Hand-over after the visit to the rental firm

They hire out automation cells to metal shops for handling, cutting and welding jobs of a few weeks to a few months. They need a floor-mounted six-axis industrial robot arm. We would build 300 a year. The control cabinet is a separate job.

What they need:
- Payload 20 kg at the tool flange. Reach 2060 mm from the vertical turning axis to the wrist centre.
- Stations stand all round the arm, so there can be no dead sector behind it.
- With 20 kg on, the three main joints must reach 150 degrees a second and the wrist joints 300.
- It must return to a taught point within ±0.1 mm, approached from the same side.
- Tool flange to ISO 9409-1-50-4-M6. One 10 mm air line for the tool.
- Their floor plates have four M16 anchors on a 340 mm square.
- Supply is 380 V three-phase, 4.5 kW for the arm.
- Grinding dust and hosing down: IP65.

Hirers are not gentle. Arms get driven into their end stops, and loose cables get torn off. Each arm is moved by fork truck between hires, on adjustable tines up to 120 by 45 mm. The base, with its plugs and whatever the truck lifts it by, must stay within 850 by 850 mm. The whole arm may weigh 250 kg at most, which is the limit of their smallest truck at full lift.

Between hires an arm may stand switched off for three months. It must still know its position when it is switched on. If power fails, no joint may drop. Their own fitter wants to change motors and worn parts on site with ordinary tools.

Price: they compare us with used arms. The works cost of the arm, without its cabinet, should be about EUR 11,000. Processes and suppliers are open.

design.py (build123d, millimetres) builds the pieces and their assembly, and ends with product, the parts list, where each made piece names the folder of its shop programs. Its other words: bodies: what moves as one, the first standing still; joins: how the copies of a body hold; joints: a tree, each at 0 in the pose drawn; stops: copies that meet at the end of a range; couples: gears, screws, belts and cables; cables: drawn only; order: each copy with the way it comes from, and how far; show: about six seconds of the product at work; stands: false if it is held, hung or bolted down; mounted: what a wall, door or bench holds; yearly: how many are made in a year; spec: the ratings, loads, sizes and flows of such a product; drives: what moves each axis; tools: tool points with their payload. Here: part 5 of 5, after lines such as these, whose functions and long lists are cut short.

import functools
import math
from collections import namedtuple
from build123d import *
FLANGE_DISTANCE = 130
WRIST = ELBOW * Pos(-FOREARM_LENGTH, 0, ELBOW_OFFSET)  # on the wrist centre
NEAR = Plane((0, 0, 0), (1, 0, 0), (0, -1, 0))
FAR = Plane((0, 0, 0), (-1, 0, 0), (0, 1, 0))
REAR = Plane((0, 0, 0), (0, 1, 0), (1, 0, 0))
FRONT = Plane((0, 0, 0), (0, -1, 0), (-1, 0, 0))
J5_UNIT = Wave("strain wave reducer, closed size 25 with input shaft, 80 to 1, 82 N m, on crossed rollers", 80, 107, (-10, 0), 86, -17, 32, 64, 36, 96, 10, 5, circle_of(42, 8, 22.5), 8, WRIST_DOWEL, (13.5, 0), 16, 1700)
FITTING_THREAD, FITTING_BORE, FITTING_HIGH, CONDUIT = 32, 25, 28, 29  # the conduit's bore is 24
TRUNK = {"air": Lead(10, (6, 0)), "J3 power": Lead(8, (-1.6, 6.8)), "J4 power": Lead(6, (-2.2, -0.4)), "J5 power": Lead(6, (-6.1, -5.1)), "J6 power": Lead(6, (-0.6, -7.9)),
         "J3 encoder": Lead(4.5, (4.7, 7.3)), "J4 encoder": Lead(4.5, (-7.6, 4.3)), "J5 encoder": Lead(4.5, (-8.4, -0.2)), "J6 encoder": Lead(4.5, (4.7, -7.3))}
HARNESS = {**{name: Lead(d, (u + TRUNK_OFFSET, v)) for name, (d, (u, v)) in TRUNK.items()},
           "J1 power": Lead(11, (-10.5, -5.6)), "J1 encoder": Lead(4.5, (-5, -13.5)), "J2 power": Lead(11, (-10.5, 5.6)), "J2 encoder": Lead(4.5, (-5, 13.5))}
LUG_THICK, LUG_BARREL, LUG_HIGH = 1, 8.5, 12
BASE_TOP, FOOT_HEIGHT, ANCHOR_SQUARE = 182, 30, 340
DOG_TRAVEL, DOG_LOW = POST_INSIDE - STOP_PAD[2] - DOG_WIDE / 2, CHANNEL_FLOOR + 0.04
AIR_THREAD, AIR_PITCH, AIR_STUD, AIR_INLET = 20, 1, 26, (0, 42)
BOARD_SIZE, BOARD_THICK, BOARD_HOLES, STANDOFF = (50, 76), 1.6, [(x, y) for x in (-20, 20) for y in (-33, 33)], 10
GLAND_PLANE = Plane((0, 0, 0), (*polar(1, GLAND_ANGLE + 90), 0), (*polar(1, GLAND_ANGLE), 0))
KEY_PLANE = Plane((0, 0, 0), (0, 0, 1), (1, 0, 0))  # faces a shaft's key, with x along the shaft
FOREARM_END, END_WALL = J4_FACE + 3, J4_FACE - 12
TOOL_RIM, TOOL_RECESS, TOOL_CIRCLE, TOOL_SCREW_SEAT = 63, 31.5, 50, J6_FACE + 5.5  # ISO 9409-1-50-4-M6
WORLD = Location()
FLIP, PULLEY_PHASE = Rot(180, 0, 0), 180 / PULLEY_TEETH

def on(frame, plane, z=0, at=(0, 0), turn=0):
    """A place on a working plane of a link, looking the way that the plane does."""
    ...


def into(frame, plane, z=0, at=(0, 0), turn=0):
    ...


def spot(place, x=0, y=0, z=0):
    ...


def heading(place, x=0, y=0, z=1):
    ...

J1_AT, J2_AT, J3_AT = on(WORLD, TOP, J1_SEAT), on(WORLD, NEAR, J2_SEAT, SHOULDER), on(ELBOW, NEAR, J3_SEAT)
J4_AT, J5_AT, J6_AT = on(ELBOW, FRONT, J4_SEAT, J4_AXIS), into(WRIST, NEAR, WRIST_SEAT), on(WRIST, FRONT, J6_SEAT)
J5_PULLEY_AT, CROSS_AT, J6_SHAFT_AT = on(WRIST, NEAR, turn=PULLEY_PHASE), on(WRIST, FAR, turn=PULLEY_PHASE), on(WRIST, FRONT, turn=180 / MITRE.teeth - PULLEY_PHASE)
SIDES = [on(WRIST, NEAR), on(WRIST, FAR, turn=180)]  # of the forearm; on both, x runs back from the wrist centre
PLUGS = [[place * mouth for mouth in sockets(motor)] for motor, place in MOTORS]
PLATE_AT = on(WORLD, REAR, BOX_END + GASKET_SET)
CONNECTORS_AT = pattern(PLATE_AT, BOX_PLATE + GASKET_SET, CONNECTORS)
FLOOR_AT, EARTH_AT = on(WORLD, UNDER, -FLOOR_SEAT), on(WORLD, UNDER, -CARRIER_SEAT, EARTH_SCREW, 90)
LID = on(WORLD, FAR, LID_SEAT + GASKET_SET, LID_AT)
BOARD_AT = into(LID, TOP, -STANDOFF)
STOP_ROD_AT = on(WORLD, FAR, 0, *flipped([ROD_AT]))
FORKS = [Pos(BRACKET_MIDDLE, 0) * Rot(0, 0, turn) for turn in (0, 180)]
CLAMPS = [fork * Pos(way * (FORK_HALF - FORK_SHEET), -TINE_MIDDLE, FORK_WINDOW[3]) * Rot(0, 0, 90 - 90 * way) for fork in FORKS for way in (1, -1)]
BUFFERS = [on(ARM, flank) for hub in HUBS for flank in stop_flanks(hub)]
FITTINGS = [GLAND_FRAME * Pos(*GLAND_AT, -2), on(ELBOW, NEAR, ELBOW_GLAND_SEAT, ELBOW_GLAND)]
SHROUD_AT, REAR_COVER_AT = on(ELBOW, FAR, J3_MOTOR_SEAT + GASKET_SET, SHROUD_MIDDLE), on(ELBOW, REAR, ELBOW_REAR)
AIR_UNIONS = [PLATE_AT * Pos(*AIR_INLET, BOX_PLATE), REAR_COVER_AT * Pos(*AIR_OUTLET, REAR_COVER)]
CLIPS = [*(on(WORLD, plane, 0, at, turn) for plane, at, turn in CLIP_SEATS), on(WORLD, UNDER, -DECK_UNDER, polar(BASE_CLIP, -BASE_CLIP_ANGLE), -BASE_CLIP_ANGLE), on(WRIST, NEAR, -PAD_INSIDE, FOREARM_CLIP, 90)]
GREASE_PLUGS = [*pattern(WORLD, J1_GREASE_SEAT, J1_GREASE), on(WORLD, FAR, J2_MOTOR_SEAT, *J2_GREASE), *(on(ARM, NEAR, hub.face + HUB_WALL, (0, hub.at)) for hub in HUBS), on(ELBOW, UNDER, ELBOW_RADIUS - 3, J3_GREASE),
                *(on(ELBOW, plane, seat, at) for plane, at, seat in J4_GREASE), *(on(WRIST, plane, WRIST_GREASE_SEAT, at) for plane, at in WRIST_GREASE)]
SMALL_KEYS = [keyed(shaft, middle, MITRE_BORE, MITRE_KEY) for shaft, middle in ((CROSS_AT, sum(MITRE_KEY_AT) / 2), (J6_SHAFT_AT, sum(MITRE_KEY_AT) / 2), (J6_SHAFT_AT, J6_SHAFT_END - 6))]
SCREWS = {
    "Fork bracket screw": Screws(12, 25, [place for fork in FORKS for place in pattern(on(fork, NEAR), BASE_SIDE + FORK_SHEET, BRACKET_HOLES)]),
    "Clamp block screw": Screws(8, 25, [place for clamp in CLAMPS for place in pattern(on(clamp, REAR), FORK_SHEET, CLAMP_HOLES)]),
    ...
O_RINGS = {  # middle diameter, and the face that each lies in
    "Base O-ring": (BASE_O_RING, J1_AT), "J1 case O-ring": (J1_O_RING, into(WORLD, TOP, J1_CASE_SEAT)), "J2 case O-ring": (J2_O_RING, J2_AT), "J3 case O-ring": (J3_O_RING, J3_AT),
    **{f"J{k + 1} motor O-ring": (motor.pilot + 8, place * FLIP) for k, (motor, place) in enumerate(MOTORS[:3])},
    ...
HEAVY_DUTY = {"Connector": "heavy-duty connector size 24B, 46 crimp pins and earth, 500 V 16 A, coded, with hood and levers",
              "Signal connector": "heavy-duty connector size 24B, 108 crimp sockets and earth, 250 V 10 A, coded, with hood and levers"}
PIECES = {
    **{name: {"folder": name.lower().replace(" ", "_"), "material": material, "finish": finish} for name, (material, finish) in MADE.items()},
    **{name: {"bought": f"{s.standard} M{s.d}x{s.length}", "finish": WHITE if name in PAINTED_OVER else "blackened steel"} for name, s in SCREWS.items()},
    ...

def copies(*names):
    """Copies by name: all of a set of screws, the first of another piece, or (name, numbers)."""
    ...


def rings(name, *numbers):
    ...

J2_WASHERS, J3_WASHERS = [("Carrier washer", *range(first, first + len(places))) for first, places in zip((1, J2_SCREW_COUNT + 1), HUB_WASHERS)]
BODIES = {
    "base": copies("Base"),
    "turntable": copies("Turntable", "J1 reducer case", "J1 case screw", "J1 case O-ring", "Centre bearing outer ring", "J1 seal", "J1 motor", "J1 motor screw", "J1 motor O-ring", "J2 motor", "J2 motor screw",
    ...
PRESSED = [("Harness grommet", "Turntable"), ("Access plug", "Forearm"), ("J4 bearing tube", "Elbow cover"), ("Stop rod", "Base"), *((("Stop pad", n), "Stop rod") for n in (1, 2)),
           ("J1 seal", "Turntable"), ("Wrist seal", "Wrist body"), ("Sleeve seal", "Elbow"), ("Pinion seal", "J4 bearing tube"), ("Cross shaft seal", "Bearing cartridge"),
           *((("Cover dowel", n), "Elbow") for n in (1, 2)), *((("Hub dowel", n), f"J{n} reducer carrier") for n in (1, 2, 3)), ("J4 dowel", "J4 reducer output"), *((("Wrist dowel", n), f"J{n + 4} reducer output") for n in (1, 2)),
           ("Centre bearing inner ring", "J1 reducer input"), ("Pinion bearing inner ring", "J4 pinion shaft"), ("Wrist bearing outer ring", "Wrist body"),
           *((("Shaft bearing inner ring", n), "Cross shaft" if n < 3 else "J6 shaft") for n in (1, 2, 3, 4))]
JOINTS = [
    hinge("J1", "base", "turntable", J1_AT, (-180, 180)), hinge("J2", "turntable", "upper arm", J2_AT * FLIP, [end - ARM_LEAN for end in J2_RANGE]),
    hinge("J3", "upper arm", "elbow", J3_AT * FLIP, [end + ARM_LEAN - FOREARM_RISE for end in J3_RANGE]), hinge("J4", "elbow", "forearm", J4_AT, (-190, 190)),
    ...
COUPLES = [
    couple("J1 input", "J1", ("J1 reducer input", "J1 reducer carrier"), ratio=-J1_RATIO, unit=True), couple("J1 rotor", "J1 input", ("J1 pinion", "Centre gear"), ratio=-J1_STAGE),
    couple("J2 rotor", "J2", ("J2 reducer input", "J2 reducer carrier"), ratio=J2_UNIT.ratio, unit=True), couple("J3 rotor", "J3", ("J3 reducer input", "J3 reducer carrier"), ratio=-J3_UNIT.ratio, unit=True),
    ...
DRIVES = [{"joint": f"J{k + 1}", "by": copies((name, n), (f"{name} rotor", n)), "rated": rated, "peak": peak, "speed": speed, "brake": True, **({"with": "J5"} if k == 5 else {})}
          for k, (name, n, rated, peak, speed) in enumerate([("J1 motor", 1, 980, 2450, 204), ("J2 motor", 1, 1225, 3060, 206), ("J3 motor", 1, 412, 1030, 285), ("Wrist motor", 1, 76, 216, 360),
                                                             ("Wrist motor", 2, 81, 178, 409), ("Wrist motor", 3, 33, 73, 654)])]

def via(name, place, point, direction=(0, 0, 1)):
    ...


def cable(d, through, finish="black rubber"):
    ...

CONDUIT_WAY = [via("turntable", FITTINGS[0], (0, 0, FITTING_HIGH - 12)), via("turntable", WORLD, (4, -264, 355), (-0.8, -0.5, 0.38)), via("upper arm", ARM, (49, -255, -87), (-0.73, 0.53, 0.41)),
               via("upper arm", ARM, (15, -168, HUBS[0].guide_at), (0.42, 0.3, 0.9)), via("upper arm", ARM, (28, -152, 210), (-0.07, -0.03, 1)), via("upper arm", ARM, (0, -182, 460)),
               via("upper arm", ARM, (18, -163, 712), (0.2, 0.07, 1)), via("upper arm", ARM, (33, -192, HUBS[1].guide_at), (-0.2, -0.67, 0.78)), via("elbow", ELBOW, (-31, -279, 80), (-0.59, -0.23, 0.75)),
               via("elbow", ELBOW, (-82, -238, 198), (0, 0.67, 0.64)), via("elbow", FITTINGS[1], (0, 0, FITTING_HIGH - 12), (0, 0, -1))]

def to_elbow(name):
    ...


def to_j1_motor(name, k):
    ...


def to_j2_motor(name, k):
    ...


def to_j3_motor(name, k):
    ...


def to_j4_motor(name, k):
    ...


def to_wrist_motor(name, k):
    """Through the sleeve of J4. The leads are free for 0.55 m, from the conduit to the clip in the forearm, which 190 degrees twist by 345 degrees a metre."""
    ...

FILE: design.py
# The cabinet is left out; its drivers, brake outputs and stop contactors reach the robot through the two connectors.
# Power connector: six servo drivers, 380 V three-phase behind a 16 A breaker (J1 and J2 11 A, limited to 28 A, on paired contacts; J3 6.5 A, limited to 14 A; J4 to J6 1.6 A, limited to 4 A),
#   six 24 V brake outputs (0.9 A on J1 to J3, 0.3 A on the others) and earth; the stop button opens the drivers' contactor and drops the brakes.
#   At full speed the motors of J1 to J3 give back 267, 290 and 264 V, and those of the wrist 262 V at most.
# Earth: one wire to its own screw in the base, and one to each motor, whose bare seat earths the turntable, the elbow or the forearm.
# Signal connector: six serial encoder inputs with 5 V 0.3 A each; the battery board adds 3.6 V from two cells, each through a 100 mA fuse and a diode, so that one keeps the turn counts while the other is changed.
# Each motor has one lead for power, earth and brake (J1 and J2 4 x 2.5 mm2, J3 4 x 1 mm2, the others 4 x 0.5 mm2, each with a brake pair) and one for its encoder; all are made for a twist of 360 degrees a metre.
# Air: one 10 mm hose for the tool, 0.7 MPa, from the union in the connector plate to the one in the elbow cover. Leads and hose are potted in the two ends of the conduit.
CABLES = [
    cable(CONDUIT, CONDUIT_WAY),
    *(cable(HARNESS[f"J{n} {kind}"].d, way(f"J{n} {kind}", k)) for n, way in enumerate((to_j1_motor, to_j2_motor, to_j3_motor, to_j4_motor, to_wrist_motor, to_wrist_motor), 1) for k, kind in enumerate(("power", "encoder"))),
    cable(TRUNK["air"].d, to_elbow("air") + [via("elbow", AIR_UNIONS[1], (0, 0, z - AIR_STUD)) for z in (-2, 12)], "blue plastic"),
    cable(4, [via("base", BOARD_AT, (0, -33, BOARD_THICK + 8)), via("base", WORLD, (140, 52, 128), (-0.3, -0.6, -1)), via("base", WORLD, (172, 36, 112), (1, 0, 0.6)), via("base", CONNECTORS_AT[1], (0, 48, -14))]),
    cable(4, [via("base", CONNECTORS_AT[0], (0, 50, -14), (0, 0, -1)), via("base", WORLD, (146, -30, 118), (-1, 0.5, -0.4)), via("base", EARTH_AT, (LUG_BARREL, 0, LUG_HIGH - 6), (0, 0, -1))], "#8fb32a plastic"),
]


# ---------------------------------------------------------------- order of assembly
def put(*names, by=None, travel=60, **how):
    """A step; by: a place whose z points the way that the pieces come from."""
    return {"put": [name for name in names if name[0] == "@"] or copies(*names), **({"from": heading(by), "travel": travel} if by else {}), **how}


def drive(name, *numbers):
    """Screws go in along their own axis."""
    _, length, places, _ = SCREWS[name]
    return put((name, *numbers) if numbers else name, by=places[numbers[0] - 1 if numbers else 0], travel=length + 25)


def ring_in(name):
    return put(name, by=O_RINGS[name][1], travel=20)


def group(name, *steps):
    return {"group": name, "steps": list(steps)}


def moves(place, *legs):
    return [[round(v * math.hypot(*leg), 2) for v in heading(place, *leg)] for leg in legs]


def plug_in(k, **how):
    """The two plugs of a motor."""
    return put(("Large motor plug", k + 1) if k < 2 else ("Small motor plug", k - 1), ("Encoder plug", k + 1), **(how or {"by": PLUGS[k][0], "travel": 20}))


def clip_on(name, k, travel=60):
    return [put(name, by=CLIPS[k], travel=travel), drive("Clip screw", k + 1)]


def plug_up(*numbers):
    return [put(("Grease plug", n), by=GREASE_PLUGS[n - 1], travel=30) for n in numbers]


def reducer(axis):
    return [f"{axis} reducer {part}" for part in (("case", "carrier", "input") if axis < "J4" else ("housing", "output", "input"))]


def mitre_shaft_steps(housing, shaft, place, n):
    """The bearings are pressed onto the shaft first, and slide into the housing with it."""
    back = place * FLIP
    return [put(housing), group(f"bearings of the {shaft}", put(shaft), put(*rings("Shaft", 2 * n - 1), by=back), put(("Bearing spacer", n), by=place, travel=70), put(*rings("Shaft", 2 * n), by=place)),
            put(f"@bearings of the {shaft}", by=place, travel=110),
            put(("Bearing shim", n), by=place), put(("Circlip", n), by=place), put(("Gear shim", n), by=back), put(("Gear key", n), by=SMALL_KEYS[n - 1], travel=30), put(("Mitre gear", n), by=back),
            put(("Shaft end washer", n), by=back), drive("Shaft end screw", n)]


def j5_screw_steps():
    """Each screw comes through the middle of the wrist bearing with its washer on, and is moved over its hole."""
    return [step for n, (x, y) in enumerate(J5_UNIT.output_screws, 1) for step in (
        group(f"J5 screw {n}", put(("J5 output screw", n)), put(("J5 washer", n), by=CROSS_AT * FLIP, travel=25)), put(f"@J5 screw {n}", path=moves(on(WRIST, FAR), (0, 0, 28), (-x / 2, -y / 2, 0), (0, 0, 100))))]


def buffer_steps():
    names = [(f"{axis} buffer", n) for axis in ("J2", "J3") for n in (1, 2)]
    return [step for n, (name, place) in enumerate(zip(names, BUFFERS), 1) for step in (put(name, by=place, travel=30), drive("Buffer screw", n))]


def belt_drive_steps(k):
    side, four = SIDES[k], range(4 * k + 1, 4 * k + 5)
    return [group(f"J{k + 5} drive", put(("Motor plate", k + 1)), put(("Wrist motor", k + 2), ("Wrist motor rotor", k + 2), by=side * FLIP), drive("Wrist motor screw", *four), put(("Motor pulley", k + 1), by=side)),
            put(f"@J{k + 5} drive", path=moves(side, (0, 0, 170))), drive("Motor plate screw", *four), put(("Wrist pulley", k + 1), by=side), put(f"J{k + 5} belt", by=side),
            put(("Pulley disc", k + 1, k + 3), by=side), drive("Pulley screw", k + 1, k + 3)]


# The centre shaft of J1 comes loose with its reducer, and stands on the press's table while its bearing goes on
LINK_STEPS = [
    put("Base"), ring_in("Base O-ring"), ring_in("Drain O-ring"),
    group("turntable", put("Turntable"), put("J1 seal", by=FLIP, travel=130), ring_in("J1 case O-ring"),
          group("J1 reducer", put("J1 reducer case", "J1 reducer carrier"), put("Hub dowel", by=FLIP),
                group("centre shaft", put("J1 reducer input"), put("Centre gear", by=WORLD), drive("Centre gear screw"), put(*rings("Centre"), by=WORLD)), put("@centre shaft", by=WORLD, travel=80)),
          put("@J1 reducer", by=FLIP, travel=130), drive("J1 case screw")),
    put("@turntable", by=WORLD), drive("J1 carrier screw"), ring_in("Cable tube O-ring"), put("Cable tube", by=FLIP, travel=360), drive("Cable tube screw"),
    put("Stop dog", ("Stop pad", 1, 2), by=WORLD), put("Stop rod", by=STOP_ROD_AT, travel=170), put("Port plug", by=NEAR.location), put(("Port plug", 2), by=FRONT.location), *plug_up(1, 2),
    ring_in("J1 motor O-ring"), group("J1 drive", put("J1 motor", "J1 motor rotor"), put("J1 pinion", by=FLIP), put("Pinion washer", by=FLIP), drive("J1 pinion screw")),
    put("@J1 drive", by=WORLD, travel=330), drive("J1 motor screw"), put("Gland bracket", by=GLAND_PLANE.location), drive("Gland bracket screw"),
    ring_in("J2 case O-ring"), put(*reducer("J2"), by=J2_AT, travel=160), drive("J2 case screw"), ring_in("J2 motor O-ring"), put("J2 motor", "J2 motor rotor", by=FAR.location, travel=150), drive("J2 motor screw"),
    drive("J2 input screw"), *plug_up(3), put(("Hub dowel", 2), by=J2_AT),
    group("upper arm", put("Upper arm"), *buffer_steps(), ring_in("J2 hub O-ring"), ring_in("J3 hub O-ring")), put("@upper arm", by=NEAR.location),
    put(J2_WASHERS, by=J2_AT), drive("J2 carrier screw"),
    group("elbow", put("Elbow"), ring_in("J3 case O-ring"), put(*reducer("J3"), by=J3_AT, travel=150), drive("J3 case screw"), ring_in("J3 motor O-ring"), put("J3 motor", "J3 motor rotor", by=SHROUD_AT, travel=90),
          drive("J3 motor screw"), drive("J3 input screw"), put(("Hub dowel", 3), by=J3_AT), *plug_up(6, 7, 8), put("Sleeve seal", by=J4_AT, travel=100),
          group("J4 reducer", put(*reducer("J4")), put("J4 gear", by=J4_AT * FLIP), drive("J4 gear screw"), put("J4 dowel", by=J4_AT)), ring_in("J4 housing O-ring"),
          put("@J4 reducer", by=J4_AT, travel=90), drive("J4 unit screw"), put(("Cover dowel", 1, 2), by=REAR_COVER_AT)),
    put("@elbow", by=FAR.location), put(J3_WASHERS, by=J3_AT, travel=120), drive("J3 carrier screw"), put(("Grease plug", 4, 5), by=NEAR.location, travel=140),
    group("sleeve", put("Cable sleeve"), put("Sleeve O-ring", by=REAR_COVER_AT, travel=110)), put("@sleeve", by=J4_AT, travel=110),
    group("forearm", put("Forearm"), ring_in("J4 output O-ring")), put("@forearm", by=J4_AT), put("J4 output screw", by=J4_AT, travel=END_WALL - 90), put("Access plug", by=J4_AT),
    group("wrist body", put("Wrist body"), ring_in("J5 output O-ring"), put(*rings("Wrist"), by=CROSS_AT), put("Wrist seal", by=CROSS_AT), *plug_up(9, 10)), put("@wrist body", by=J6_AT, travel=150),
    group("J5 reducer", put(*reducer("J5")), put("Wrist dowel", by=J5_AT)), put("@J5 reducer", by=SIDES[0], travel=70), drive("J5 unit screw"), *j5_screw_steps(),
    group("cross shaft", *mitre_shaft_steps("Bearing cartridge", "Cross shaft", CROSS_AT, 1), put("Seal track", by=CROSS_AT), put("Cross shaft seal", by=CROSS_AT), put("Pulley key", by=on(CROSS_AT, KEY_PLANE))),
    put("@cross shaft", by=CROSS_AT, travel=90), drive("Cartridge screw"),
    group("J6 shaft", *mitre_shaft_steps("J6 housing", "J6 shaft", J6_SHAFT_AT, 2), put(("Gear key", 3), path=moves(SMALL_KEYS[2], (0, 0, 4), (40, 0, 0))), put(*reducer("J6"), by=J6_AT),
          put(("Shaft end washer", 3), by=J6_AT), drive("Shaft end screw", 3), put(("Wrist dowel", 2), by=J6_AT)),
    ring_in("J6 housing O-ring"), put("@J6 shaft", by=J6_AT, travel=90), drive("J6 unit screw"), put("Nose ring", by=J6_AT), drive("Nose ring screw"), put("Tool flange", by=J6_AT), drive("Tool flange screw"),
    *belt_drive_steps(0), *belt_drive_steps(1),
]
# Between these steps and the next, the harness is threaded in from the base, plugs first. All that closes round it is split, and its crimped contacts are snapped into the connectors last
CLOSING_STEPS = [
    put("Harness grommet", path=moves(WORLD, (0, 0, 45), (0, -200, 0))), *clip_on("Large cable clip", 0, 5), *clip_on("Small cable clip", 1, 20), *clip_on(("Large cable clip", 2), 2), *clip_on("Wrist cable clip", 3, 130),
    *(put(("Conduit fitting", n), ("Conduit collar", n), by=FITTINGS[n - 1]) for n in (1, 2)), put(("Conduit guide", 1, 2), by=NEAR.location), drive("Guide screw"),
    group("J4 drive", put("Elbow cover"), put("J4 bearing tube", by=J4_AT), put("Pinion seal", by=J4_AT), ring_in("J4 tube O-ring"),
          group("J4 pinion", put("J4 pinion shaft"), put(*rings("Pinion"), by=REAR_COVER_AT, travel=180)), put("@J4 pinion", by=J4_AT, travel=190),
          put("Wrist motor", "Wrist motor rotor", by=REAR_COVER_AT), drive("J4 motor screw"), put("J4 pinion screw", by=J4_AT, travel=190)),
    put("@J4 drive", by=REAR_COVER_AT, travel=230), drive("Elbow cover screw"), put("Cable gland", ("Air union", 2), by=REAR_COVER_AT),
    *(plug_in(k) for k in range(4)), *(plug_in(k, path=moves(WRIST, (30 + 60 * (k == 4), 0, 0), (0, -150, 0))) for k in (4, 5)),
    put("Shroud gasket", by=SHROUD_AT, travel=230), put("Motor shroud", by=SHROUD_AT, travel=230), drive("Shroud screw"), put("Zero hole screw", by=CROSS_AT, travel=20),
    *(step for k, side in enumerate(SIDES) for step in (put(("Cover gasket", k + 1), by=side), put(("Side cover", k + 1), by=side), drive("Side cover screw", *range(12 * k + 1, 12 * k + 13)))),
    put("Plate gasket", by=PLATE_AT), put("Connector plate", by=PLATE_AT), drive("Connector plate screw"), put("Air union", ("Connector gasket", 1, 2), by=PLATE_AT),
    *(put(name, f"{name} hood", f"{name} levers", by=PLATE_AT) for name in HEAVY_DUTY), drive("Connector screw"),
    group("battery lid", put("Battery lid"), put(("Standoff", 1, 2, 3, 4), by=BOARD_AT), put("Battery board", by=BOARD_AT), drive("Board screw")), put("Lid gasket", by=LID), put("@battery lid", by=LID), drive("Lid screw"),
    put("Earth lug", by=FLIP), drive("Earth screw"), ring_in("Floor O-ring"), put("Floor cover", by=FLIP), drive("Floor cover screw"),
    *(step for n in (1, 2) for step in (put(("Left fork bracket", n), ("Right fork bracket", n), by=on(FORKS[n - 1], NEAR)), drive("Fork bracket screw", *range(4 * n - 3, 4 * n + 1)))),
    *(step for n, clamp in enumerate(CLAMPS, 1) for step in (put(("Clamp block", n), by=into(clamp, REAR)), drive("Clamp block screw", 2 * n - 1, 2 * n), put(("Tine screw", n), by=clamp, travel=80))),
]
ORDER = [group("robot", *LINK_STEPS, *CLOSING_STEPS), put("@robot")]  # it is built on a stand that is open under the base

product = {
    "name": "Six-axis industrial robot, 20 kg at 2060 mm",
    "yearly": 300,
    "pieces": PIECES,
    "bodies": BODIES,
    "joins": [[*copies(*pair), "press"] for pair in PRESSED],
    "joints": JOINTS,
    "stops": [{"joint": "stop dog", "at": way * DOG_TRAVEL, "between": copies("Stop dog", ("Stop pad", n))} for n, way in ((1, 1), (2, -1))],
    "couples": COUPLES,
    "drives": DRIVES,
    "tools": [{"on": "Tool flange-1", "at": spot(WRIST, -FLANGE_DISTANCE), "payload_kg": 20}],
    "cables": CABLES,
    "order": ORDER,
    "show": [
        {"move": {"J1": -40, "J2": -45, "J3": 10, "J4": 0, "J5": -55, "J6": 0}, "seconds": 1.5},
        {"move": {"J1": -40, "J2": -62, "J3": 18, "J4": 35, "J5": -50, "J6": -120}, "seconds": 0.8},
        {"move": {"J1": 45, "J2": -62, "J3": 18, "J4": -35, "J5": -50, "J6": 120}, "seconds": 1.8, "steady": True},
        {"move": {"J1": 60, "J2": -20, "J3": 25, "J4": 120, "J5": 85, "J6": 260}, "seconds": 1.2},
        {"move": {"J1": 0, "J2": 0, "J3": 0, "J4": 0, "J5": 0, "J6": 0}, "seconds": 1.2},
    ],
    "stands": False,
    "mounted": ["Base-1"],
    "spec": {"grams": 208300, "volts": 380, "watts": 4500, "ip": 65, "mates": [["Tool flange-1", f"PCD {TOOL_CIRCLE}"], ["Base-1", f"holes {ANCHOR_SQUARE}"]]},
}
